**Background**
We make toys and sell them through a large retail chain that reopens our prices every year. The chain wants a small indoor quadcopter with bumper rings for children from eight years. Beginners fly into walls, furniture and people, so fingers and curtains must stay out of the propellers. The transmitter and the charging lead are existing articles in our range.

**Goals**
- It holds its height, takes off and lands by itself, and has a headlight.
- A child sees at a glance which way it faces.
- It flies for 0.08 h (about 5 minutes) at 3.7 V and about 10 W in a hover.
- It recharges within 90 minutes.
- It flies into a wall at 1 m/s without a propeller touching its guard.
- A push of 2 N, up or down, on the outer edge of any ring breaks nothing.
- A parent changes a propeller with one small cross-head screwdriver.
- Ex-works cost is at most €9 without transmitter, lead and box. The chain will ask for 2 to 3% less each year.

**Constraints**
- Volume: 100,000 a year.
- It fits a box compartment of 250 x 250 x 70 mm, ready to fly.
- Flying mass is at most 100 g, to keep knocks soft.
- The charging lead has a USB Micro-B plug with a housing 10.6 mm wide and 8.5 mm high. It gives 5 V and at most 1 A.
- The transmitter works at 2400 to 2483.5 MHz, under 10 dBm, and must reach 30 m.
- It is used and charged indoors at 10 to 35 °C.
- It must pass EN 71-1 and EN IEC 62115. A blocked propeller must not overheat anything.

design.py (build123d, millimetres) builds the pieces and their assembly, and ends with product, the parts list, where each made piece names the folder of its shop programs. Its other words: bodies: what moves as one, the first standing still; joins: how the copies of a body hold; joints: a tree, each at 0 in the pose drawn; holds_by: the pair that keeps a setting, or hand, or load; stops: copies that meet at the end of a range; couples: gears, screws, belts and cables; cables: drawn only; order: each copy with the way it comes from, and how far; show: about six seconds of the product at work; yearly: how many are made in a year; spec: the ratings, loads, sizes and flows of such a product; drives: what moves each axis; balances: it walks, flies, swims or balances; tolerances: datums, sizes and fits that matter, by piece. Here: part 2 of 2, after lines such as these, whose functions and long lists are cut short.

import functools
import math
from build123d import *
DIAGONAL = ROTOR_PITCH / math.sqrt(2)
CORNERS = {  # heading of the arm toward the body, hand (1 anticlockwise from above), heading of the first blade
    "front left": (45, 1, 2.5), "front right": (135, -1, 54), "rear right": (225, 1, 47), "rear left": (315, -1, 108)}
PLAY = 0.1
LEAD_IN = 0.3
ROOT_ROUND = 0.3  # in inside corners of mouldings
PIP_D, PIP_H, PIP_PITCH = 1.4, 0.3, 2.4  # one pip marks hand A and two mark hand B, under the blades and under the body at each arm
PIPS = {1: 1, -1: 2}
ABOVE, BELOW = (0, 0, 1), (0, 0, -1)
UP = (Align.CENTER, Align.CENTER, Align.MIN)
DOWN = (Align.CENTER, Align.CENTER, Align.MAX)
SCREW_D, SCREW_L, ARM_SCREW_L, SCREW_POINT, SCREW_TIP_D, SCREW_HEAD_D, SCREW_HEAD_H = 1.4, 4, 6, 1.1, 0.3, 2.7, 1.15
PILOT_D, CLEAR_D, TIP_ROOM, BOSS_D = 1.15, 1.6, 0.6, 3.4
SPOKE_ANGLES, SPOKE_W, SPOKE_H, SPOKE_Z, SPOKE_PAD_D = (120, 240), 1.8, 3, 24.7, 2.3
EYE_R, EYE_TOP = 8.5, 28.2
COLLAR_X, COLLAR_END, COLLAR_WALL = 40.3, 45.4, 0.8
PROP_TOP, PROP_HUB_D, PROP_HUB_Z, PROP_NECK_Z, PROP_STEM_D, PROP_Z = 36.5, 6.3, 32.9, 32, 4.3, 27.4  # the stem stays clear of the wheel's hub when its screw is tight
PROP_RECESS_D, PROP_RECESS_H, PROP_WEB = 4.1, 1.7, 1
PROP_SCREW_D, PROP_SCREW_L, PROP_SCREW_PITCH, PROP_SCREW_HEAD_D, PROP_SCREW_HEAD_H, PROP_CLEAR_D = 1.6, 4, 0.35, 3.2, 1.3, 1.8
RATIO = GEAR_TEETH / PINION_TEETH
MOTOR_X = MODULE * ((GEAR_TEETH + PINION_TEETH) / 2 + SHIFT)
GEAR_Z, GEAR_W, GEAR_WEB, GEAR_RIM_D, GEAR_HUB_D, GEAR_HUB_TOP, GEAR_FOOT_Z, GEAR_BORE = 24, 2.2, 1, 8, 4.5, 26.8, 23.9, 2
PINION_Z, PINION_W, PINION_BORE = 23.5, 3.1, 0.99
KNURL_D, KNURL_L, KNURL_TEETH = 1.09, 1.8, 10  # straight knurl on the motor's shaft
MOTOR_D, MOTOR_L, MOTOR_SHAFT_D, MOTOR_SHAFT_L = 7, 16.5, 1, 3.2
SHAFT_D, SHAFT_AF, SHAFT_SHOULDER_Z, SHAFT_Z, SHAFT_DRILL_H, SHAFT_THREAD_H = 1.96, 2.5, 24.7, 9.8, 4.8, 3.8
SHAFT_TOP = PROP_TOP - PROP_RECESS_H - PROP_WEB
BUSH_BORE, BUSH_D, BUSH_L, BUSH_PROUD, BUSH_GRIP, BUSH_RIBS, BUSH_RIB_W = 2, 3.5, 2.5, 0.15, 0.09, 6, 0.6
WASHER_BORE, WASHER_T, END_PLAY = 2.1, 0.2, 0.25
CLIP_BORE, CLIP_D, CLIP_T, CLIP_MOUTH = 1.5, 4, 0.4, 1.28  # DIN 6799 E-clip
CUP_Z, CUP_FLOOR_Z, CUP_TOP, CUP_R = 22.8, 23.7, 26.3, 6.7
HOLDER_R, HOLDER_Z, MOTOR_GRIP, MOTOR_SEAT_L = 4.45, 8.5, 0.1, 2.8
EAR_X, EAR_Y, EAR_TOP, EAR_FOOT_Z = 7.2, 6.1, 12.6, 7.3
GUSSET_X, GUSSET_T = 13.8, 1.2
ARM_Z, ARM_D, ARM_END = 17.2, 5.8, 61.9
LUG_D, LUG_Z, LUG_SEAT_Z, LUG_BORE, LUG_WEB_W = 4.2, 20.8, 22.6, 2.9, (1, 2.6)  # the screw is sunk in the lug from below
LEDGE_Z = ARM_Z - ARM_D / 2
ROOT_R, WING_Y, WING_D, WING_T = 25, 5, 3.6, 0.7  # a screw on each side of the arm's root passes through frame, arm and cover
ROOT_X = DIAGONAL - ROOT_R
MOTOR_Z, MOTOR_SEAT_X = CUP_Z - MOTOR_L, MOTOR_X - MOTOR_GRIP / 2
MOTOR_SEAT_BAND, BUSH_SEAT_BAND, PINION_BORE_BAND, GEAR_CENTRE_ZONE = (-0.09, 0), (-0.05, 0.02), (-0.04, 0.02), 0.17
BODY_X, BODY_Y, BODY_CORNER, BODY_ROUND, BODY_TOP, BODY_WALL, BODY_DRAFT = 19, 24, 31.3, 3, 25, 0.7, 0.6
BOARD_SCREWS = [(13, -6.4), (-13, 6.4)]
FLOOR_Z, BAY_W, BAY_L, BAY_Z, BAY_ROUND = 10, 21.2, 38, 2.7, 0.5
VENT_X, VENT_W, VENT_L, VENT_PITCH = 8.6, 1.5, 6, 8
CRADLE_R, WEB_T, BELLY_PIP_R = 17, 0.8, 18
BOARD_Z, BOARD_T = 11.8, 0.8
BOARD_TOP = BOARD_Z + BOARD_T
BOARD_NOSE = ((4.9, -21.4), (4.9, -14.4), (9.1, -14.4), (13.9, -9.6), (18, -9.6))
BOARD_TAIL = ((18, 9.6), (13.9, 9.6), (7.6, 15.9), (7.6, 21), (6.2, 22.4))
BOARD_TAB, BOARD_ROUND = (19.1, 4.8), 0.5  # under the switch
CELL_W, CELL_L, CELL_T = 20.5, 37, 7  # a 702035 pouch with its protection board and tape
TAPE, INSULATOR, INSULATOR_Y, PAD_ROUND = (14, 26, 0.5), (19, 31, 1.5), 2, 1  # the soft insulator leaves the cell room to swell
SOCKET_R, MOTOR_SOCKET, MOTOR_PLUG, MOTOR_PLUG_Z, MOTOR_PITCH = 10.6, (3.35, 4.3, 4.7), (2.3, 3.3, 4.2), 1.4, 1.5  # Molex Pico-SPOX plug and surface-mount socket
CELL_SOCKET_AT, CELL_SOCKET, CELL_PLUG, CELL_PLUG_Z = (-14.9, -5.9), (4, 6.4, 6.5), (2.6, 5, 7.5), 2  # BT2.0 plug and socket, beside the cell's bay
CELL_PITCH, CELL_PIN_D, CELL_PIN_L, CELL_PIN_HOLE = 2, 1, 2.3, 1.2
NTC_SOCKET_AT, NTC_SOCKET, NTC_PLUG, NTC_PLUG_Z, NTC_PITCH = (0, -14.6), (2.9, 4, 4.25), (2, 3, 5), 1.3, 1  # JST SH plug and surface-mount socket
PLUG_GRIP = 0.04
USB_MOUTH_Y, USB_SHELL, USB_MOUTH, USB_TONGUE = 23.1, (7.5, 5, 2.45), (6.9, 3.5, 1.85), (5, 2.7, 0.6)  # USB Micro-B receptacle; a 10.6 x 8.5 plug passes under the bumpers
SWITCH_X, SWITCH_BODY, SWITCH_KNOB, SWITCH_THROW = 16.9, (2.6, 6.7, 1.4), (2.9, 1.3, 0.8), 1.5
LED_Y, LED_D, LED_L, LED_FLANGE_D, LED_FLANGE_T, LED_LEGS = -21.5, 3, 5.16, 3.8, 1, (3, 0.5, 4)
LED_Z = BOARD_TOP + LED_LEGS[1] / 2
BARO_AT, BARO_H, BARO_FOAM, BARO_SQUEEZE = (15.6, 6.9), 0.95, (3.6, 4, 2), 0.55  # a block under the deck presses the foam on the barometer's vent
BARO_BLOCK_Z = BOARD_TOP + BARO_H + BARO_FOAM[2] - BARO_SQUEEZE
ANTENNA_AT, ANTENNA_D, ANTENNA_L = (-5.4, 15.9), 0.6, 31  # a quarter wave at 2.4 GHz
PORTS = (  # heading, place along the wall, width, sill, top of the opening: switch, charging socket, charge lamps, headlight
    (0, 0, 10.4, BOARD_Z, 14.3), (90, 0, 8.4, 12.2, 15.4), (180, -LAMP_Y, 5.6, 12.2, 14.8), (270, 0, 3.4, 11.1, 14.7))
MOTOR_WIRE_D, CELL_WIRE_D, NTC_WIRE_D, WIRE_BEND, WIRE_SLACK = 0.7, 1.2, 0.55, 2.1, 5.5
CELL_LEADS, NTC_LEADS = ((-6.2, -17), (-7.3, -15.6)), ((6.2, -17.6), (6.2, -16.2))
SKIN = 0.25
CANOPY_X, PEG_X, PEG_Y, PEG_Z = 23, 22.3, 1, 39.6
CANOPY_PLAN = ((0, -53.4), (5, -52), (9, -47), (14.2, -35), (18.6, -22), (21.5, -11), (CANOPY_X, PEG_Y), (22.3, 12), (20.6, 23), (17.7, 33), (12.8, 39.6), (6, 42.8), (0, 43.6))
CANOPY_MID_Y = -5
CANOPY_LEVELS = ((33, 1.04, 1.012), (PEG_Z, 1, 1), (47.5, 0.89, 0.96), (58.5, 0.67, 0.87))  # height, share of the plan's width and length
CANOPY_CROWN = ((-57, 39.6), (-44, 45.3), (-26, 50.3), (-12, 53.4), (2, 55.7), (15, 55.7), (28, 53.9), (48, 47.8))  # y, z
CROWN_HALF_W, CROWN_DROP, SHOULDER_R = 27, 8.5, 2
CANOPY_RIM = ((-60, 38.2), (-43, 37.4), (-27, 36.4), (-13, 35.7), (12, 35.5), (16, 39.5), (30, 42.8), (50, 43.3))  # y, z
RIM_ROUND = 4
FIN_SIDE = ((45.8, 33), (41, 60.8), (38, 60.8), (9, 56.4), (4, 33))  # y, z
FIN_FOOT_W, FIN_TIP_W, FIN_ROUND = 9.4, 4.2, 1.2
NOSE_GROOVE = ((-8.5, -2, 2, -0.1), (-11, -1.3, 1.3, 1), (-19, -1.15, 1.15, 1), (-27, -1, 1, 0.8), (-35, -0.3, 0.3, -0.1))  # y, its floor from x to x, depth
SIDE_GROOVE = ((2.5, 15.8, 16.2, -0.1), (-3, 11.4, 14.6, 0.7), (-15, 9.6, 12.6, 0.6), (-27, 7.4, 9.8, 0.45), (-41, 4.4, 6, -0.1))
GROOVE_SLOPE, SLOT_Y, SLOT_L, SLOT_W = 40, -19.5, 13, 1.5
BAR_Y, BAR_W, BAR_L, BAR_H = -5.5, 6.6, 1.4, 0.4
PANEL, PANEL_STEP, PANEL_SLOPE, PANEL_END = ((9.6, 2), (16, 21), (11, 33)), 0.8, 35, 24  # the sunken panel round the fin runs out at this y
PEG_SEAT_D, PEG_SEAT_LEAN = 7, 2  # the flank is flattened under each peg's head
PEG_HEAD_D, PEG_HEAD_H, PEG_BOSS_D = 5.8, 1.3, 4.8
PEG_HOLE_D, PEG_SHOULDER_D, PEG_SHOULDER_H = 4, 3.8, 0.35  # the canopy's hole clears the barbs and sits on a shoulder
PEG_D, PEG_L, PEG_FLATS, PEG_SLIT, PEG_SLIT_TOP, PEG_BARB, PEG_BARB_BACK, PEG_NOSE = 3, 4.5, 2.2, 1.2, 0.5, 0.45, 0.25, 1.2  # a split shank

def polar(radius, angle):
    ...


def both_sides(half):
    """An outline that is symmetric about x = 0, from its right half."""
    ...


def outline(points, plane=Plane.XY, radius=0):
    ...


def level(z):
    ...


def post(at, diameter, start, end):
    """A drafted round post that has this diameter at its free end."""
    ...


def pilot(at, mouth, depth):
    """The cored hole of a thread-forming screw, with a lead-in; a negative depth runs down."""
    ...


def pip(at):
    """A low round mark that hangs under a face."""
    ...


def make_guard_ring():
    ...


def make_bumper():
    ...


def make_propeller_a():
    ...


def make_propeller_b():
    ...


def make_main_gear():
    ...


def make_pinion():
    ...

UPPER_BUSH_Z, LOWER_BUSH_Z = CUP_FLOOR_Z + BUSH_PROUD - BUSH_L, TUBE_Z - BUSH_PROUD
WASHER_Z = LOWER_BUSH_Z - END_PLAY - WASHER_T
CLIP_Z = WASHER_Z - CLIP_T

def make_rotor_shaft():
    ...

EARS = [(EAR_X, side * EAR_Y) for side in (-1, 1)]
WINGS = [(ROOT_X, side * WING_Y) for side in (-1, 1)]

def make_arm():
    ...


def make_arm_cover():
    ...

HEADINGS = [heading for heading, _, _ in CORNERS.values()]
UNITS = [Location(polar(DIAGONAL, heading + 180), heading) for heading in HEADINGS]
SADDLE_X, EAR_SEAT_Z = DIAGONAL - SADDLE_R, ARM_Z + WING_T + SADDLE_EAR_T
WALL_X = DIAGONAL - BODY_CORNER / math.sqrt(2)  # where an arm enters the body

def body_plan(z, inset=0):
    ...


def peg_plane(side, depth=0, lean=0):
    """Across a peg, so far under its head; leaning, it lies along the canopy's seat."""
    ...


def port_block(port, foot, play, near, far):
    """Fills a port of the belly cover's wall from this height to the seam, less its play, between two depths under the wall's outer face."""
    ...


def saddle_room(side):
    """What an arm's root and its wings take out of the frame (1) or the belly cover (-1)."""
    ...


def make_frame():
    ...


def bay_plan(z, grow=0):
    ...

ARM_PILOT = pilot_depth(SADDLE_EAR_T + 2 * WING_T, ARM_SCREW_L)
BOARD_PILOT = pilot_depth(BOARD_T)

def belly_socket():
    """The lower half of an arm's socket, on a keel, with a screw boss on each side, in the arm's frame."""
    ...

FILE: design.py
def belly_cradle():
    """The web that the arm's end lies on, in the arm's frame."""
    with BuildPart() as cradle:
        with BuildSketch(level(LEDGE_Z - PLAY / 2)):
            with Locations((DIAGONAL - CRADLE_R, 0)):
                Rectangle(DIAGONAL - CRADLE_R - WALL_X - BODY_WALL / 2, WEB_T, align=(Align.MAX, Align.CENTER))
        extrude(amount=FLOOR_Z - LEDGE_Z, taper=-BODY_DRAFT)
    return cradle.part


@functools.cache
def make_belly_cover():
    under = FLOOR_Z - BODY_WALL
    with BuildPart() as belly:
        # tray
        extrude(body_plan(ARM_Z), under - ARM_Z, taper=BODY_DRAFT)
        with Locations(*UNITS):
            add(belly_socket())
        extrude(body_plan(ARM_Z, BODY_WALL), FLOOR_Z - ARM_Z, taper=BODY_DRAFT, mode=Mode.SUBTRACT)
        # vented bay for the cell; the board lies on its rim and on two bosses
        extrude(bay_plan(BAY_Z - BODY_WALL, BODY_WALL - PLAY / 2), under - BAY_Z + BODY_WALL, taper=-BODY_DRAFT)
        fillet(belly.edges().group_by(Axis.Z)[0], BODY_WALL)
        extrude(bay_plan(FLOOR_Z, BODY_WALL + PLAY), BOARD_Z - FLOOR_Z)
        add([post(at, BOSS_D, under, BOARD_Z - BOARD_PILOT - BODY_WALL) for at in BOARD_SCREWS])
        add([post(at, BOSS_D, FLOOR_Z, BOARD_Z) for at in BOARD_SCREWS])
        extrude(bay_plan(BAY_Z), BOARD_Z - BAY_Z, taper=-BODY_DRAFT, mode=Mode.SUBTRACT)
        fillet(belly.edges().filter_by_position(Axis.Z, BAY_Z - 0.01, BAY_Z + 0.01), ROOT_ROUND)
        with BuildSketch(level(BAY_Z)):
            with GridLocations(2 * VENT_X, VENT_PITCH, 2, 4):
                SlotOverall(VENT_L, VENT_W, rotation=90)
        extrude(amount=-BODY_WALL, mode=Mode.SUBTRACT)
        add([pilot(at, BOARD_Z, -BOARD_PILOT) for at in BOARD_SCREWS], mode=Mode.SUBTRACT)
        with Locations(*UNITS):
            add(belly_cradle())
            add([saddle_room(-1), *(pilot(at, ARM_Z - WING_T, -ARM_PILOT) for at in WINGS)], mode=Mode.SUBTRACT)
        add([port_block(port, port[3], 0, -1, BODY_WALL + LEAD_IN) for port in PORTS], mode=Mode.SUBTRACT)
        add([pip((*polar(BELLY_PIP_R + k * PIP_PITCH, heading + 180), under)) for heading, hand, _ in CORNERS.values() for k in range(PIPS[hand])])
    return belly.part


# ================================================================ canopy
def canopy_flanks(inset):
    with BuildPart() as flanks:
        for z, wide, long in CANOPY_LEVELS:
            across, along = wide - inset / CANOPY_X, long - inset / (CANOPY_PLAN[-1][1] - CANOPY_MID_Y)
            points = [(x * across, CANOPY_MID_Y + (y - CANOPY_MID_Y) * along) for x, y in both_sides(CANOPY_PLAN[::-1])]
            with BuildSketch(level(z)):
                with BuildLine():
                    Spline(*points, periodic=True)
                make_face()
        loft()
    return flanks.part


@functools.cache
def canopy_roof(inset, step=0):
    """All that lies under the crowned roof, lowered by inset; a step lowers it further, by less and less toward the tail."""
    floor = CANOPY_LEVELS[0][0] - CROWN_DROP
    with BuildPart() as roof:
        for y, z in CANOPY_CROWN:
            crown = z - inset - step * (PANEL_END - y) / (PANEL_END - PANEL[0][1])
            eaves = crown - CROWN_DROP
            with BuildSketch(Plane.XZ.offset(-y)):
                with BuildLine():
                    ThreePointArc((-CROWN_HALF_W, eaves), (0, crown), (CROWN_HALF_W, eaves))
                    Polyline((CROWN_HALF_W, eaves), (CROWN_HALF_W, floor), (-CROWN_HALF_W, floor), (-CROWN_HALF_W, eaves))
                make_face()
        loft()
    return roof.part


def crown_z(y):
    return next(z0 + (z1 - z0) * (y - y0) / (y1 - y0) for (y0, z0), (y1, z1) in zip(CANOPY_CROWN, CANOPY_CROWN[1:]) if y <= y1)


def canopy_groove(rows, inset, side=1):
    """A shallow scoop along the roof."""
    roof, flare, sections = canopy_roof(0), 2 / math.tan(math.radians(GROOVE_SLOPE)), []
    for y, x0, x1, depth in rows:
        (a, za), (b, zb) = ((x, max(at.Z for at, _ in roof.find_intersection_points(Axis((x, y, 0), ABOVE))) - depth - inset) for x in (x0 - inset / 3, x1 + inset / 3))
        tilt = (zb - za) / (b - a) * flare
        sections.append(outline([(side * x, z) for x, z in ((a, za), (b, zb), (b + flare, zb + 2 + tilt), (a - flare, za + 2 - tilt))], Plane.XZ.offset(-y)))
    with BuildPart() as groove:
        loft(sections, ruled=True)
    return groove.part


def canopy_seat(inset, side):
    """The flat under a peg's head, which ends in a step below it."""
    with BuildPart() as seat:
        with BuildSketch(peg_plane(side, inset + PLAY, PEG_SEAT_LEAN)):
            Circle(PEG_SEAT_D / 2 + inset / 2)
        extrude(amount=2, taper=-GROOVE_SLOPE)
    return seat.part


def canopy_fin(inset):
    foot, top = FIN_SIDE[0][1], FIN_SIDE[1][1]
    with BuildPart() as fin:
        with BuildSketch(Plane.YZ):
            add(outline([(y, z - inset * (z == foot)) for y, z in FIN_SIDE]))
            if inset:
                offset(amount=-inset, kind=Kind.INTERSECTION)
        extrude(amount=FIN_FOOT_W, both=True)
        front = both_sides([(FIN_FOOT_W / 2 - inset, foot), (FIN_TIP_W / 2 - inset, top)])
        extrude(outline(front, Plane.XZ), 2 * FIN_SIDE[0][0], both=True, mode=Mode.INTERSECT)
        fillet([edge for edge in fin.edges() if edge.center().Y > 0 and edge.center().Z > foot + 1], FIN_ROUND - inset)
    return fin.part


@functools.cache
def canopy_body(inset):
    """The canopy as a solid: its outside, or with an inset its inside, which is the forming tool."""
    foot = CANOPY_LEVELS[0][0]
    with BuildPart() as panel:
        sunken = outline(both_sides([(x + inset, y - inset) for x, y in PANEL]), level(crown_z(PANEL[0][1]) - inset))
        extrude(sunken, CROWN_DROP / 2, dir=(0, 0, -1), taper=PANEL_SLOPE)
        extrude(sunken, 1, dir=(0, 0, 1))
        add(canopy_roof(inset, PANEL_STEP), mode=Mode.SUBTRACT)
    with BuildPart() as body:
        add(canopy_flanks(inset))
        add(canopy_roof(inset), mode=Mode.INTERSECT)
        shoulder = [edge for edge in body.edges() if edge.bounding_box().min.Z > foot + 1]
        fillet(shoulder, SHOULDER_R - inset)
        add(panel.part, mode=Mode.SUBTRACT)
        add([canopy_groove(NOSE_GROOVE, inset), *(canopy_groove(SIDE_GROOVE, inset, side) for side in (-1, 1))], mode=Mode.SUBTRACT)
        add([canopy_seat(inset, side) for side in (-1, 1)], mode=Mode.SUBTRACT)
        with BuildSketch(level(crown_z(BAR_Y) + BAR_H - inset)):
            with Locations((0, BAR_Y)):
                SlotOverall(BAR_W - 2 * inset, BAR_L - 2 * inset)
        extrude(amount=-2, taper=-20)
        add(canopy_fin(inset))
    return body.part


def rim_line():
    with BuildLine() as rim:
        FilletPolyline(*CANOPY_RIM, radius=RIM_ROUND)
    return rim.wire()


@functools.cache
def make_canopy():
    with BuildPart() as canopy:
        add(canopy_body(0))
        add(canopy_body(SKIN), mode=Mode.SUBTRACT)
        # the rim is trimmed to clear the rings
        with BuildSketch(Plane.YZ):
            with BuildLine():
                add(rim_line())
                Polyline(CANOPY_RIM[-1], (CANOPY_RIM[-1][0], 0), (CANOPY_RIM[0][0], 0), CANOPY_RIM[0])
            make_face()
        extrude(amount=CROWN_HALF_W, both=True, mode=Mode.SUBTRACT)
        for side in (-1, 1):
            with BuildSketch(peg_plane(side)):
                Circle(PEG_HOLE_D / 2)
            extrude(amount=2, both=True, mode=Mode.SUBTRACT)
        # vent in the floor of the nose's groove
        with BuildSketch(level(crown_z(SLOT_Y))):
            with Locations((0, SLOT_Y)):
                SlotOverall(SLOT_L, SLOT_W, rotation=90)
        extrude(amount=CROWN_DROP, both=True, mode=Mode.SUBTRACT)
    return canopy.part


@functools.cache
def make_canopy_peg():
    radius, crest_z, tip = PEG_D / 2, -PEG_L - PEG_BARB_BACK, -PEG_L - PEG_BARB_BACK - PEG_NOSE
    with BuildPart() as peg:
        # two sprung legs; their barbs catch behind the frame's cheek, and slope both ways so that the peg also pulls out by hand
        barb = [(0, tip), (radius - PLAY, tip), (radius + PEG_BARB, crest_z - LEAD_IN), (radius + PEG_BARB, crest_z), (radius, -PEG_L)]
        revolve(outline([*barb, (radius, 0), (0, 0)], Plane.XZ), Axis.Z)
        # each barb is as round as the shank, so that its corners ask no more travel than its middle
        with BuildSketch():
            SlotCenterToCenter(2 * PEG_BARB, PEG_D, rotation=90)
            Rectangle(PEG_FLATS, PEG_HEAD_D, mode=Mode.INTERSECT)
        extrude(amount=tip, mode=Mode.INTERSECT)
        with BuildSketch(Plane.YZ):
            with Locations((0, tip)):
                SlotOverall(2 * (-tip - PEG_SLIT_TOP), PEG_SLIT, rotation=90)
        extrude(amount=PEG_D, both=True, mode=Mode.SUBTRACT)
        Cylinder(PEG_SHOULDER_D / 2, PEG_SHOULDER_H, align=DOWN)
        Cylinder(PEG_HEAD_D / 2, PEG_HEAD_H, align=UP)
        fillet(peg.edges().sort_by(Axis.Z)[-1], PEG_HEAD_H / 2)
    return peg.part


# ================================================================ board and pads
def board_outline():
    tab_x, tab_y = BOARD_TAB
    edge_x = BOARD_NOSE[-1][0]
    tab = [(edge_x, -tab_y), (tab_x, -tab_y), (tab_x, tab_y), (edge_x, tab_y)]
    return outline([*BOARD_NOSE, *tab, *BOARD_TAIL, *((-x, y) for x, y in (*BOARD_NOSE, *BOARD_TAIL)[::-1])], radius=BOARD_ROUND)


@functools.cache
def make_flight_board():
    with BuildPart() as board:
        extrude(board_outline(), BOARD_T)
        with Locations(*BOARD_SCREWS):
            Hole(CLEAR_D / 2)
        with Locations(CELL_SOCKET_AT):
            with Locations(*poles(CELL_PITCH)):
                Hole(CELL_PIN_HOLE / 2)
    return board.part


def pad(width, length, thickness):
    with BuildPart() as part:
        with BuildSketch():
            RectangleRounded(width, length, PAD_ROUND)
        extrude(amount=thickness)
    return part.part


def make_battery_tape():
    return pad(*TAPE)


def make_battery_insulator():
    return pad(*INSULATOR)


def make_barometer_foam():
    return pad(*BARO_FOAM)


# ================================================================ bought parts
def cross_head_screw(shank, head_d, head_h):
    """A pan head with a cross recess on a shank given as (r, z) from its tip."""
    with BuildPart() as screw:
        with BuildSketch(Plane.XZ) as section:
            add(outline([*shank, (head_d / 2, 0), (head_d / 2, head_h), (0, head_h)]))
            fillet(section.vertices().sort_by_distance((head_d, head_h, 0))[0], head_h / 2)
        revolve(axis=Axis.Z)
        with Locations((0, 0, head_h)):
            with PolarLocations(0, 2, 0, 180):
                Box(head_d / 2, head_d / 8, head_h / 2, align=DOWN, mode=Mode.SUBTRACT)
    return screw.part


def make_screw(length=SCREW_L):
    return cross_head_screw([(0, -length), (SCREW_TIP_D / 2, -length), (SCREW_D / 2, SCREW_POINT - length), (SCREW_D / 2, 0)], SCREW_HEAD_D, SCREW_HEAD_H)


def make_propeller_screw():
    radius, chamfer_h = PROP_SCREW_D / 2, PROP_SCREW_PITCH / 2
    return cross_head_screw([(0, -PROP_SCREW_L), (radius - chamfer_h, -PROP_SCREW_L), (radius, chamfer_h - PROP_SCREW_L), (radius, 0)], PROP_SCREW_HEAD_D, PROP_SCREW_HEAD_H)


def sleeve(bore, diameter, length):
    with BuildPart() as part:
        with BuildSketch():
            Circle(diameter / 2)
            Circle(bore / 2, mode=Mode.SUBTRACT)
        extrude(amount=length)
    return part.part


def make_bush():
    return sleeve(BUSH_BORE, BUSH_D, BUSH_L)


def make_thrust_washer():
    return sleeve(WASHER_BORE, BUSH_D, WASHER_T)


def make_retaining_clip():  # without the E-clip's two reliefs
    with BuildPart() as clip:
        add(sleeve(CLIP_BORE, CLIP_D, CLIP_T))
        Box(CLIP_D, CLIP_MOUTH, CLIP_T, align=(Align.MIN, Align.CENTER, Align.MIN), mode=Mode.SUBTRACT)
    return clip.part


def make_motor():
    with BuildPart() as motor:
        Cylinder(MOTOR_D / 2, MOTOR_L, align=DOWN)
        chamfer(motor.edges().filter_by(GeomType.CIRCLE), LEAD_IN)
        Hole((MOTOR_SHAFT_D + PLAY / 2) / 2, MOTOR_L - 1)
    return motor.part


def make_motor_shaft():
    with BuildPart() as shaft:
        with Locations((0, 0, MOTOR_SHAFT_L)):
            Cylinder(MOTOR_SHAFT_D / 2, MOTOR_SHAFT_L + MOTOR_L - 1 - PLAY, align=DOWN)
        chamfer(shaft.edges().sort_by(Axis.Z)[-1], LEAD_IN / 2)
        ridges = [polar((MOTOR_SHAFT_D - PLAY / 2 if k % 2 else KNURL_D) / 2, 180 * k / KNURL_TEETH) for k in range(2 * KNURL_TEETH)]
        extrude(outline(ridges, level(MOTOR_SHAFT_L - LEAD_IN)), -KNURL_L)
    return shaft.part


def make_battery():
    with BuildPart() as cell:
        Box(CELL_W, CELL_L, CELL_T, align=UP)
        fillet(cell.edges().filter_by(Axis.Y), 1)
    return cell.part


def keyed_plug(size, grow=0):
    """With a rib that lets it in only one way round."""
    depth, width, height = size
    with BuildPart() as plug:
        Box(depth + grow, width + grow, height, align=UP)
        Box(depth / 2 + LEAD_IN, width / 4, height, align=(Align.MIN, Align.CENTER, Align.MIN))
    return plug.part


def poles(pitch):
    """The places of a socket's two contacts, plus first."""
    return [(0, side * pitch / 2) for side in (1, -1)]


def plug_socket(size, plug, floor, pins=()):  # without surface-mount tails
    with BuildPart() as socket:
        Box(*size, align=UP)
        with Locations((0, 0, floor)):
            add(keyed_plug(plug, -PLUG_GRIP), mode=Mode.SUBTRACT)
        for at in pins:
            with Locations(at):
                Cylinder(CELL_PIN_D / 2, CELL_PIN_L, align=DOWN)
    return socket.part


def make_charging_socket():  # without its solder tabs
    with BuildPart() as usb:
        Box(*USB_SHELL, align=(Align.CENTER, Align.MAX, Align.MIN))
        with Locations((0, 0, USB_SHELL[2] / 2)):
            Box(*USB_MOUTH, align=(Align.CENTER, Align.MAX, Align.CENTER), mode=Mode.SUBTRACT)
        with Locations((0, -USB_MOUTH[1], USB_SHELL[2] / 2)):
            Box(*USB_TONGUE, align=(Align.CENTER, Align.MIN, Align.MAX))
    return usb.part


def make_switch():  # without its pegs and solder tabs
    with BuildPart() as switch:
        Box(*SWITCH_BODY, align=UP)
        with Locations((0, 0, SWITCH_BODY[2] / 2)):
            Box(SWITCH_BODY[0], SWITCH_KNOB[1] + SWITCH_THROW, SWITCH_KNOB[2] + PLAY / 2, align=(Align.MIN, Align.CENTER, Align.CENTER), mode=Mode.SUBTRACT)
    return switch.part


def make_switch_slider():
    with BuildPart() as slider:
        with Locations((0, 0, SWITCH_BODY[2] / 2)):
            Box(*SWITCH_KNOB, align=(Align.MIN, Align.CENTER, Align.CENTER))
    return slider.part


def make_antenna():
    with BuildPart() as antenna:
        Cylinder(ANTENNA_D / 2, ANTENNA_L, align=UP)
    return antenna.part


def make_headlight():
    with BuildPart() as led:
        Cylinder(LED_FLANGE_D / 2, LED_FLANGE_T, align=UP)
        Cylinder(LED_D / 2, LED_L - LED_D / 2, align=UP)
        with Locations((0, 0, LED_L - LED_D / 2)):
            Sphere(LED_D / 2, arc_size1=0, align=UP)
        Box(*LED_LEGS, align=DOWN)  # both legs as one strip
    return led.part


# ================================================================ places
def at_height(z, x=0, y=0, turn=0):
    return Location((x, y, z), (0, 0, turn))


def from_below(x, y, z):
    return Location((x, y, z), (180, 0, 0))


ROTOR_TURNS = [blade - heading for heading, _, blade in CORNERS.values()]
ROTORS = [unit * at_height(0, turn=turn) for unit, turn in zip(UNITS, ROTOR_TURNS)]
PINIONS = [unit * at_height(0, MOTOR_X, turn=-RATIO * turn) for unit, turn in zip(UNITS, ROTOR_TURNS)]
SOCKETS = [unit * at_height(BOARD_TOP, DIAGONAL - SOCKET_R) for unit in UNITS]
CELL_SEAT, NTC_SEAT = at_height(BOARD_TOP, *CELL_SOCKET_AT), at_height(BOARD_TOP, *NTC_SOCKET_AT, 90)
CELL_Z = BAY_Z + TAPE[2]

if __name__ == "__main__":
    bumper, screw, motor, motor_shaft, bush = make_bumper(), make_screw(), make_motor(), make_motor_shaft(), make_bush()
    shaft_clip, washer, propeller_screw, arm_screw = make_retaining_clip(), make_thrust_washer(), make_propeller_screw(), make_screw(ARM_SCREW_L)
    motor_socket, motor_plug = plug_socket(MOTOR_SOCKET, MOTOR_PLUG, MOTOR_PLUG_Z), keyed_plug(MOTOR_PLUG)
    assembly = Compound(children=[
        Location() * make_frame(),  # Frame-1
        Location() * make_belly_cover(),  # Belly cover-1
        Location() * make_canopy(),  # Canopy-1
        *[peg_plane(side).location * make_canopy_peg() for side in (-1, 1)],  # Canopy peg
        *[unit * make_arm() for unit in UNITS],  # Arm
        *[unit * make_arm_cover() for unit in UNITS],  # Arm cover
        *[unit * make_guard_ring() for unit in UNITS],  # Guard ring
        *[unit * bumper for unit in UNITS[:2]],  # Front bumper
        *[unit * bumper for unit in UNITS[2:]],  # Rear bumper
        *[rotor * make_propeller_a() for rotor in ROTORS[::2]],  # Propeller A
        *[rotor * make_propeller_b() for rotor in ROTORS[1::2]],  # Propeller B
        *[rotor * at_height(PROP_TOP - PROP_RECESS_H) * propeller_screw for rotor in ROTORS],  # Propeller screw
        *[rotor * make_rotor_shaft() for rotor in ROTORS],  # Rotor shaft
        *[rotor * make_main_gear() for rotor in ROTORS],  # Main gear
        *[unit * at_height(WASHER_Z) * washer for unit in UNITS],  # Thrust washer
        *[unit * at_height(CLIP_Z) * shaft_clip for unit in UNITS],  # Retaining clip
        *[unit * at_height(z) * bush for unit in UNITS for z in (UPPER_BUSH_Z, LOWER_BUSH_Z)],  # Bush
        *[place * make_pinion() for place in PINIONS],  # Pinion
        *[unit * at_height(CUP_Z, MOTOR_X) * motor for unit in UNITS[::2]],  # Motor A
        *[unit * at_height(CUP_Z, MOTOR_X) * motor for unit in UNITS[1::2]],  # Motor B
        *[place * at_height(CUP_Z) * motor_shaft for place in PINIONS[::2]],  # Motor shaft A
        *[place * at_height(CUP_Z) * motor_shaft for place in PINIONS[1::2]],  # Motor shaft B
        *[unit * from_below(*ear, EAR_FOOT_Z) * screw for unit in UNITS for ear in EARS],  # Foot screw
        *[unit * from_below(*polar(EYE_R, angle), LUG_SEAT_Z) * screw for unit in UNITS for angle in SPOKE_ANGLES],  # Spoke screw
        *[unit * at_height(EAR_SEAT_Z, *at) * arm_screw for unit in UNITS for at in WINGS],  # Arm screw
        *[at_height(BOARD_TOP, *at) * screw for at in BOARD_SCREWS],  # Board screw
        at_height(BOARD_Z) * make_flight_board(),  # Flight board-1
        *[place * motor_socket for place in SOCKETS],  # Motor socket
        *[place * at_height(MOTOR_PLUG_Z) * motor_plug for place in SOCKETS],  # Motor plug
        CELL_SEAT * plug_socket(CELL_SOCKET, CELL_PLUG, CELL_PLUG_Z, poles(CELL_PITCH)),  # Battery socket-1
        CELL_SEAT * at_height(CELL_PLUG_Z) * keyed_plug(CELL_PLUG),  # Battery plug-1
        NTC_SEAT * plug_socket(NTC_SOCKET, NTC_PLUG, NTC_PLUG_Z),  # Thermistor socket-1
        NTC_SEAT * at_height(NTC_PLUG_Z) * keyed_plug(NTC_PLUG),  # Thermistor plug-1
        at_height(BOARD_TOP, y=USB_MOUTH_Y) * make_charging_socket(),  # Charging socket-1
        at_height(BOARD_TOP, SWITCH_X) * make_switch(),  # Switch-1
        at_height(BOARD_TOP, SWITCH_X, SWITCH_THROW / 2) * make_switch_slider(),  # Switch slider-1
        Location((0, LED_Y, LED_Z), (90, 0, 0)) * make_headlight(),  # Headlight-1
        at_height(BOARD_TOP, *ANTENNA_AT) * make_antenna(),  # Antenna-1
        at_height(BARO_BLOCK_Z - BARO_FOAM[2], *BARO_AT) * make_barometer_foam(),  # Barometer foam-1
        at_height(BAY_Z) * make_battery_tape(),  # Battery tape-1
        at_height(CELL_Z) * make_battery(),  # Battery-1
        at_height(CELL_Z + CELL_T, y=INSULATOR_Y) * make_battery_insulator(),  # Battery insulator-1
    ])

# ================================================================ cables
def motor_lead(unit, y):
    """From the motor's end, round under it, up the duct, along the arm and in a loop into its plug, which can lift out of its socket."""
    end_x, plug_x = MOTOR_X - PLAY, DIAGONAL - SOCKET_R
    duct_x, riser_x, plug_top = end_x + 2 * WIRE_BEND, plug_x - 2 * WIRE_BEND, BOARD_TOP + MOTOR_PLUG_Z + MOTOR_PLUG[2]
    down, up, inward, loop_z = BELOW, ABOVE, (1, 0, 0), plug_top + WIRE_SLACK
    way = [(end_x, MOTOR_Z, down), (end_x + WIRE_BEND, MOTOR_Z - WIRE_BEND, inward), (duct_x, MOTOR_Z, up), (duct_x, ARM_Z - WIRE_BEND, up),
           (duct_x + WIRE_BEND, ARM_Z, inward), (riser_x - WIRE_BEND, ARM_Z, inward), (riser_x, ARM_Z + WIRE_BEND, up), (riser_x, loop_z, up),
           (riser_x + WIRE_BEND, loop_z + WIRE_BEND, inward), (plug_x, loop_z, down), (plug_x, plug_top, down)]
    return [["body", list((unit * Location((x, y, z))).position), list(Vector(heading).rotate(Axis.Z, unit.orientation.Z))] for x, z, heading in way]


def cell_lead(start, seat, pole, height, slack):
    """From the cell's protection board, up beside the flight board's nose and in a loop into a plug so high."""
    end = (seat * Location((*pole, height))).position
    a, b = Vector(*start, end.Z + slack), end + Vector(0, 0, slack)
    crest = (a + b) / 2 + Vector(0, 0, (b - a).length / 2)
    way = [((*start, CELL_Z + CELL_T), ABOVE), (a, ABOVE), (crest, (b - a).normalized()), (b, BELOW), (end, BELOW)]
    return [["body", list(at), list(heading)] for at, heading in way]


LEAD_COLOURS = {1: ("red", "blue"), -1: ("white", "black")}  # plus and minus, of a clockwise motor (A) and an anticlockwise one (B)


# ================================================================ product
def made(folder, material, finish, **more):
    return {"folder": folder, "material": material, "finish": finish, **more}


def bought(name, finish, material, grams):
    return {"bought": name, "finish": finish, "material": material, "grams": grams}


def put(copies, way=None, travel=None):
    step = {"put": [copies] if isinstance(copies, str) else list(copies)}
    return {**step, "from": list(way), "travel": travel} if way else step


def copies(name, count):
    return [f"{name}-{k + 1}" for k in range(count)]


def pair(name, k):
    return [f"{name}-{2 * k - 1}", f"{name}-{2 * k}"]


NUMBERED = list(enumerate(CORNERS, 1))
PROPELLERS, MOTORS, MOTOR_SHAFTS = ([f"{name} {hand}-{k}" for k in (1, 2) for hand in "AB"] for name in ("Propeller", "Motor", "Motor shaft"))
BUMPERS = copies("Front bumper", 2) + copies("Rear bumper", 2)
ON_BOARD = [*copies("Motor socket", 4), "Battery socket-1", "Thermistor socket-1", "Charging socket-1", "Switch-1", "Headlight-1", "Antenna-1"]
BLACK = "black plastic"
# The gears turn a rotor against its motor, so the anticlockwise rotors A have the clockwise motors.
MOTOR_NAMES = {hand: f"716 coreless DC motor {sense}, 3.7 V 2 A 19000 rpm/V 0.6 ohm, 7 x 16.5, 1 mm knurled shaft, leads {plus} (+) and {minus}"
               for hand, sense, (plus, minus) in zip("AB", ("CW", "CCW"), LEAD_COLOURS.values())}
SWITCH_NAME = "slide switch PCM12 SPDT 6 V 0.3 A"
# A rotor lifts 20.5 g in a hover (7600 rpm, 1.1 A). With 0.09 ohm in cell, plug and fuse and 0.12 ohm in each motor's branch, full throttle
# gives 31 g (9400 rpm, 1.7 A) on a half-charged cell, 1.5 times the weight, and 36 g at 1.9 A on a full one, 1.75 times.
MOTOR_KV, MOTOR_IDLE_A, MOTOR_RATED_A, MOTOR_LIMIT_A, VOLTS, GEAR_EFFICIENCY = 19000, 0.1, 1.2, 2, 3.7, 0.9


def rotor_torque(amps):
    return (amps - MOTOR_IDLE_A) * 30 / math.pi / MOTOR_KV * RATIO * GEAR_EFFICIENCY


def arm_steps(k):
    upper, lower = pair("Bush", k)
    return [
        {"group": f"motor {k}", "steps": [put([MOTORS[k - 1], MOTOR_SHAFTS[k - 1]]), put(f"Pinion-{k}", ABOVE, 6)]},
        {"group": f"arm {k}", "steps": [
            put(f"Arm-{k}"), put(upper, ABOVE, 8), put(lower, BELOW, 8), put(f"@motor {k}", BELOW, 22),
            put(f"Main gear-{k}", ABOVE, 6), put(f"Rotor shaft-{k}", ABOVE, 20),
            put(f"Thrust washer-{k}", BELOW, 5), put(f"Retaining clip-{k}", (*polar(-1, HEADINGS[k - 1]), 0), 10),
            put(f"Arm cover-{k}", BELOW, 10), put(pair("Foot screw", k), BELOW, 12)]},
        {"group": f"ring {k}", "steps": [put(f"Guard ring-{k}"), put(BUMPERS[k - 1], BELOW, 26)]}]


def ring_steps(k):
    """The collar comes down over the arm's neck and slides to its bead, so that it needn't spread; the spokes' screws lock it there."""
    slide = [*polar(GUSSET_X - COLLAR_X, HEADINGS[k - 1]), 0]
    return [{"put": [f"@ring {k}"], "path": [slide, [0, 0, 32]]}, put(pair("Spoke screw", k), BELOW, 24)]


def spin(turns):
    """Each rotor's angle after so many turns in its own sense."""
    return {name: hand * 360 * n for (name, (_, hand, _)), n in zip(CORNERS.items(), turns)}


product = {
    "name": "Toy quadcopter with bumper rings",
    "yearly": 100000,
    "pieces": {
        "Frame": made("frame", "PA6", BLACK),
        "Belly cover": made("belly_cover", "PA6", BLACK),
        "Canopy": made("canopy", "PET", "#b4b6b8 plastic"),
        "Canopy peg": made("canopy_peg", "PA6", BLACK),
        "Arm": made("arm", "PA6", BLACK),
        "Arm cover": made("arm_cover", "PA6", BLACK),
        "Guard ring": made("guard_ring", "PA6", BLACK),
        "Front bumper": made("bumper", "foam", "#fa5548 plastic"),
        "Rear bumper": made("bumper", "foam", "#262626 plastic"),
        "Propeller A": made("propeller_a", "PP", "#26282c plastic"),
        "Propeller B": made("propeller_b", "PP", "#26282c plastic"),
        "Main gear": made("main_gear", "acetal (POM)", "#b8babd plastic"),
        "Pinion": made("pinion", "PA6", "white plastic"),
        "Rotor shaft": made("rotor_shaft", "cold-heading steel C10C", "blackened steel", threads=[
            {"male": False, "d": PROP_SCREW_D, "pitch": PROP_SCREW_PITCH, "from": [0, 0, SHAFT_TOP], "to": [0, 0, SHAFT_TOP - SHAFT_THREAD_H]}]),
        "Flight board": made("flight_board", "FR4", "green plastic"),
        "Battery tape": made("battery_tape", "foam", "white plastic"),
        "Battery insulator": made("battery_insulator", "foam", BLACK),
        "Barometer foam": made("barometer_foam", "foam", BLACK),
        **{f"Motor {hand}": bought(name, "chrome", "steel", 2.6) for hand, name in MOTOR_NAMES.items()},
        **{f"Motor shaft {hand}": bought(name, "chrome", "steel", 0.12) for hand, name in MOTOR_NAMES.items()},
        "Bush": bought("oil-filled sintered bronze bush 2 x 3.5 x 2.5", "bronze", "sintered bronze", 0.11),
        "Thrust washer": bought("shim washer 2.1 x 3.5 x 0.2", "steel", "steel", 0.01),
        "Retaining clip": {"bought": "DIN6799 1.5", "finish": "blackened steel"},
        "Propeller screw": {"bought": "ISO7045 M1.6x4 with nylon locking patch", "finish": "chrome"},
        **{f"{place} screw": {"bought": "TAPPING 1.4x4", "finish": "blackened steel"} for place in ("Foot", "Spoke", "Board")},
        "Arm screw": {"bought": "TAPPING 1.4x6", "finish": "blackened steel"},
        "Battery": bought("LiPo pouch cell 702035 3.7 V 350 mAh 25C with protection circuit and 10k thermistor, 7 x 20.5 x 37", "aluminium", "lithium polymer", 9),
        "Battery socket": bought("socket BT2.0 2-pin 9 A, top entry", "white plastic", "PA6", 0.18),
        "Battery plug": bought("plug BT2.0 2-pin 9 A", "white plastic", "PA6", 0.16),
        "Thermistor socket": bought("socket JST SH BM02B-SRSS-TB 2-pin 1 A, surface mount, top entry", "white plastic", "PA6", 0.05),
        "Thermistor plug": bought("plug JST SH SHR-02V-S 2-pin 1 A", "white plastic", "PA6", 0.02),
        "Motor socket": bought("socket Molex Pico-SPOX 87437-0243 2-pin 3 A, surface mount, top entry", "white plastic", "PA6", 0.08),
        "Motor plug": bought("plug Molex Pico-SPOX 87439-0200 2-pin 3 A", "white plastic", "PA6", 0.04),
        "Charging socket": bought("USB Micro-B socket 5 V", "chrome", "steel", 0.25),
        "Switch": bought(SWITCH_NAME, "chrome", "steel", 0.08),
        "Switch slider": bought(SWITCH_NAME, BLACK, "PA6", 0.01),
        "Antenna": bought("wire antenna 2.4 GHz, 31 long", "grey plastic", "copper", 0.04),
        "Headlight": {"bought": "LED 3", "finish": "clear"},
    },
    "bodies": {  # each thrust washer floats between its bush and its clip; it is counted to the rotor
        "body": ["Frame-1"],
        **{f"{name} rotor": [PROPELLERS[k - 1], *(f"{piece}-{k}" for piece in ("Propeller screw", "Rotor shaft", "Main gear", "Thrust washer", "Retaining clip"))] for k, name in NUMBERED},
        **{f"{name} armature": [MOTOR_SHAFTS[k - 1], f"Pinion-{k}"] for k, name in NUMBERED},
        "slider": ["Switch slider-1"],
    },
    "joins": [
        *([f"Canopy peg-{k}", "Frame-1", "snap"] for k in (1, 2)),
        *([part, "Flight board-1", "solder"] for part in ON_BOARD),
        ["Battery plug-1", "Battery socket-1", "press"], ["Thermistor plug-1", "Thermistor socket-1", "press"],  # these and the motors' plugs hold by friction and pull out by hand
        ["Barometer foam-1", "Frame-1", "glue"],  # the three foam pads are self-adhesive
        ["Battery tape-1", "Belly cover-1", "glue"], ["Battery-1", "Battery tape-1", "glue"], ["Battery insulator-1", "Battery-1", "glue"],
        *(join for k, _ in NUMBERED for join in (
            *([bush, f"Arm-{k}", "press"] for bush in pair("Bush", k)), [MOTORS[k - 1], f"Arm-{k}", "press"],
            [f"Pinion-{k}", MOTOR_SHAFTS[k - 1], "press"], [f"Arm cover-{k}", f"Arm-{k}", "glue"],
            [BUMPERS[k - 1], f"Guard ring-{k}", "glue"], [f"Motor plug-{k}", f"Motor socket-{k}", "press"])),
    ],
    "joints": [
        *({"name": name, "type": "hinge", "on": "body", "moves": f"{name} rotor", "at": list((ROTORS[k - 1] * at_height(GEAR_Z)).position), "axis": ABOVE} for k, name in NUMBERED),
        *({"name": f"{name} motor", "type": "hinge", "on": "body", "moves": f"{name} armature", "at": list((PINIONS[k - 1] * at_height(CUP_Z)).position), "axis": ABOVE} for k, name in NUMBERED),
        {"name": "power", "type": "slide", "on": "body", "moves": "slider", "at": [SWITCH_X, 0, BOARD_TOP], "axis": [0, 1, 0], "range": [-SWITCH_THROW, 0], "holds_by": ["Switch-1", "Switch slider-1"]},
    ],
    "stops": [{"joint": "power", "at": end, "between": ["Switch slider-1", "Switch-1"]} for end in (-SWITCH_THROW, 0)],
    "couples": [{"follows": f"{name} motor", "drive": name, "ratio": -RATIO, "between": [f"Pinion-{k}", f"Main gear-{k}"]} for k, name in NUMBERED],
    "drives": [{"joint": name, "by": [MOTORS[k - 1], MOTOR_SHAFTS[k - 1]], "rated": rotor_torque(MOTOR_RATED_A),
                "peak": rotor_torque(MOTOR_LIMIT_A), "speed": MOTOR_KV * VOLTS * 6 / RATIO} for k, name in NUMBERED],
    "balances": True,
    # VBAT: the cell, 3.7 V, 3.1 A in a hover and 8 A at the motors' limit, by two 22 AWG leads, 9 A plug J1 and 10 A fuse F1 to the board's planes.
    # Motors: from VBAT by two 28 AWG leads and 3 A plugs J2 to J5 (pin 1 is plus: the red or white lead); low-side MOSFETs Q1 to Q4 (5 A), each
    # with a flywheel diode and a shunt, R12 to R15, on an analog input of the controller. A blocked motor would draw 4.6 A: the controller reads its
    # shunt in every pulse, holds it to 2 A, and turns all four off when one stays there for 0.2 s.
    # VSW: the cell behind the switch, 50 mA; it feeds the regulator, and the headlight, which the controller switches on its low side.
    # +3V0: regulator U5, 35 mA; it feeds controller U1, radio U2 (wire antenna), gyro U3 and barometer U4.
    # VBUS: the USB socket, 5 V, 0.3 A, to charger U6, which reaches the cell with the switch on or off. The cell's thermistor, by two 32 AWG leads
    # and plug J8, stops the charge outside 3 to 44 C. The charger lights D6 (red) while it charges and D7 (green) when the cell is full.
    # Switched on, the controller sees VBUS and bars the motors; in flight it uses the same two lamps for a low cell and a bound transmitter.
    # Stop: the switch takes the controller's supply away, and resistors hold the MOSFETs off; the controller also stops them at a blow or a lost signal.
    # Its program, the transmitter and the charging lead are no part of this design.
    "cables": [
        *({"d": MOTOR_WIRE_D, "finish": f"{colour} plastic", "through": motor_lead(unit, y)}
          for unit, (_, hand, _) in zip(UNITS, CORNERS.values()) for (_, y), colour in zip(poles(MOTOR_PITCH), LEAD_COLOURS[hand])),
        *({"d": CELL_WIRE_D, "finish": f"{colour} plastic", "through": cell_lead(start, CELL_SEAT, pole, CELL_PLUG_Z + CELL_PLUG[2], 2)}
          for start, pole, colour in zip(CELL_LEADS, poles(CELL_PITCH), ("red", "black"))),
        *({"d": NTC_WIRE_D, "finish": "yellow plastic", "through": cell_lead(start, NTC_SEAT, pole, NTC_PLUG_Z + NTC_PLUG[2], 2)}
          for start, pole in zip(NTC_LEADS, poles(NTC_PITCH))),
    ],
    # The body is stacked from above in the open belly cover. Each plug hangs on its lead and is pushed home there, in full view, before the frame goes on.
    "order": [
        *(step for k, _ in NUMBERED for step in arm_steps(k)),
        {"group": "board", "steps": [put("Flight board-1"), put([*ON_BOARD, "Switch slider-1"], ABOVE, 10)]},
        {"group": "frame", "steps": [put("Frame-1"), put("Barometer foam-1", BELOW, 10)]},
        put("Belly cover-1"), put("Battery tape-1", ABOVE, 16), put("Battery-1", ABOVE, 16), put("Battery insulator-1", ABOVE, 8),
        put("@board", ABOVE, 8), put(copies("Board screw", 2), ABOVE, 10),
        *(step for k, _ in NUMBERED for step in (put(f"@arm {k}", ABOVE, 20), put(f"Motor plug-{k}", ABOVE, 4))),
        put(["Battery plug-1", "Thermistor plug-1"], ABOVE, 5),
        put("@frame", ABOVE, 32), put(copies("Arm screw", 8), ABOVE, 25),
        *(step for k, _ in NUMBERED for step in ring_steps(k)),
        put(PROPELLERS, ABOVE, 12), put(copies("Propeller screw", 4), ABOVE, 8),
        put("Canopy-1", ABOVE, 15),
        *(put(f"Canopy peg-{k}", peg_plane(side).z_dir, 10) for k, side in ((1, -1), (2, 1))),
    ],
    "show": [
        {"light": True, "seconds": 0.5},
        {"move": spin((1, 1, 1, 1)), "seconds": 1},
        {"move": spin((4, 4, 4, 4)), "seconds": 1.5, "steady": True},
        {"move": spin((6, 6, 8, 8)), "seconds": 1.5, "steady": True},
        {"move": spin((10, 8, 12, 10)), "seconds": 1.5, "steady": True},
    ],
    "tolerances": {
        "Arm": {"datums": [[ROOT_X, WING_Y - BOSS_D / 2, ARM_Z + WING_T], [0, 0, UPPER_BUSH_Z + BUSH_L / 2], [ROOT_X, WING_Y, ARM_Z + WING_T / 2]],
                "features": [{"at": [MOTOR_SEAT_X, 0, CUP_Z - MOTOR_SEAT_L / 2], "size": MOTOR_SEAT_BAND, "position": GEAR_CENTRE_ZONE},
                             *({"at": [0, 0, z + BUSH_L / 2], "size": BUSH_SEAT_BAND} for z in (UPPER_BUSH_Z, LOWER_BUSH_Z))]},
        "Pinion": {"features": [{"at": [0, 0, PINION_Z + PINION_W / 2], "size": PINION_BORE_BAND}]},
    },
    "spec": {"size": [220, 220, None], "grams": 73, "volts": VOLTS, "watts": 10, "run_hours": 0.08},
}
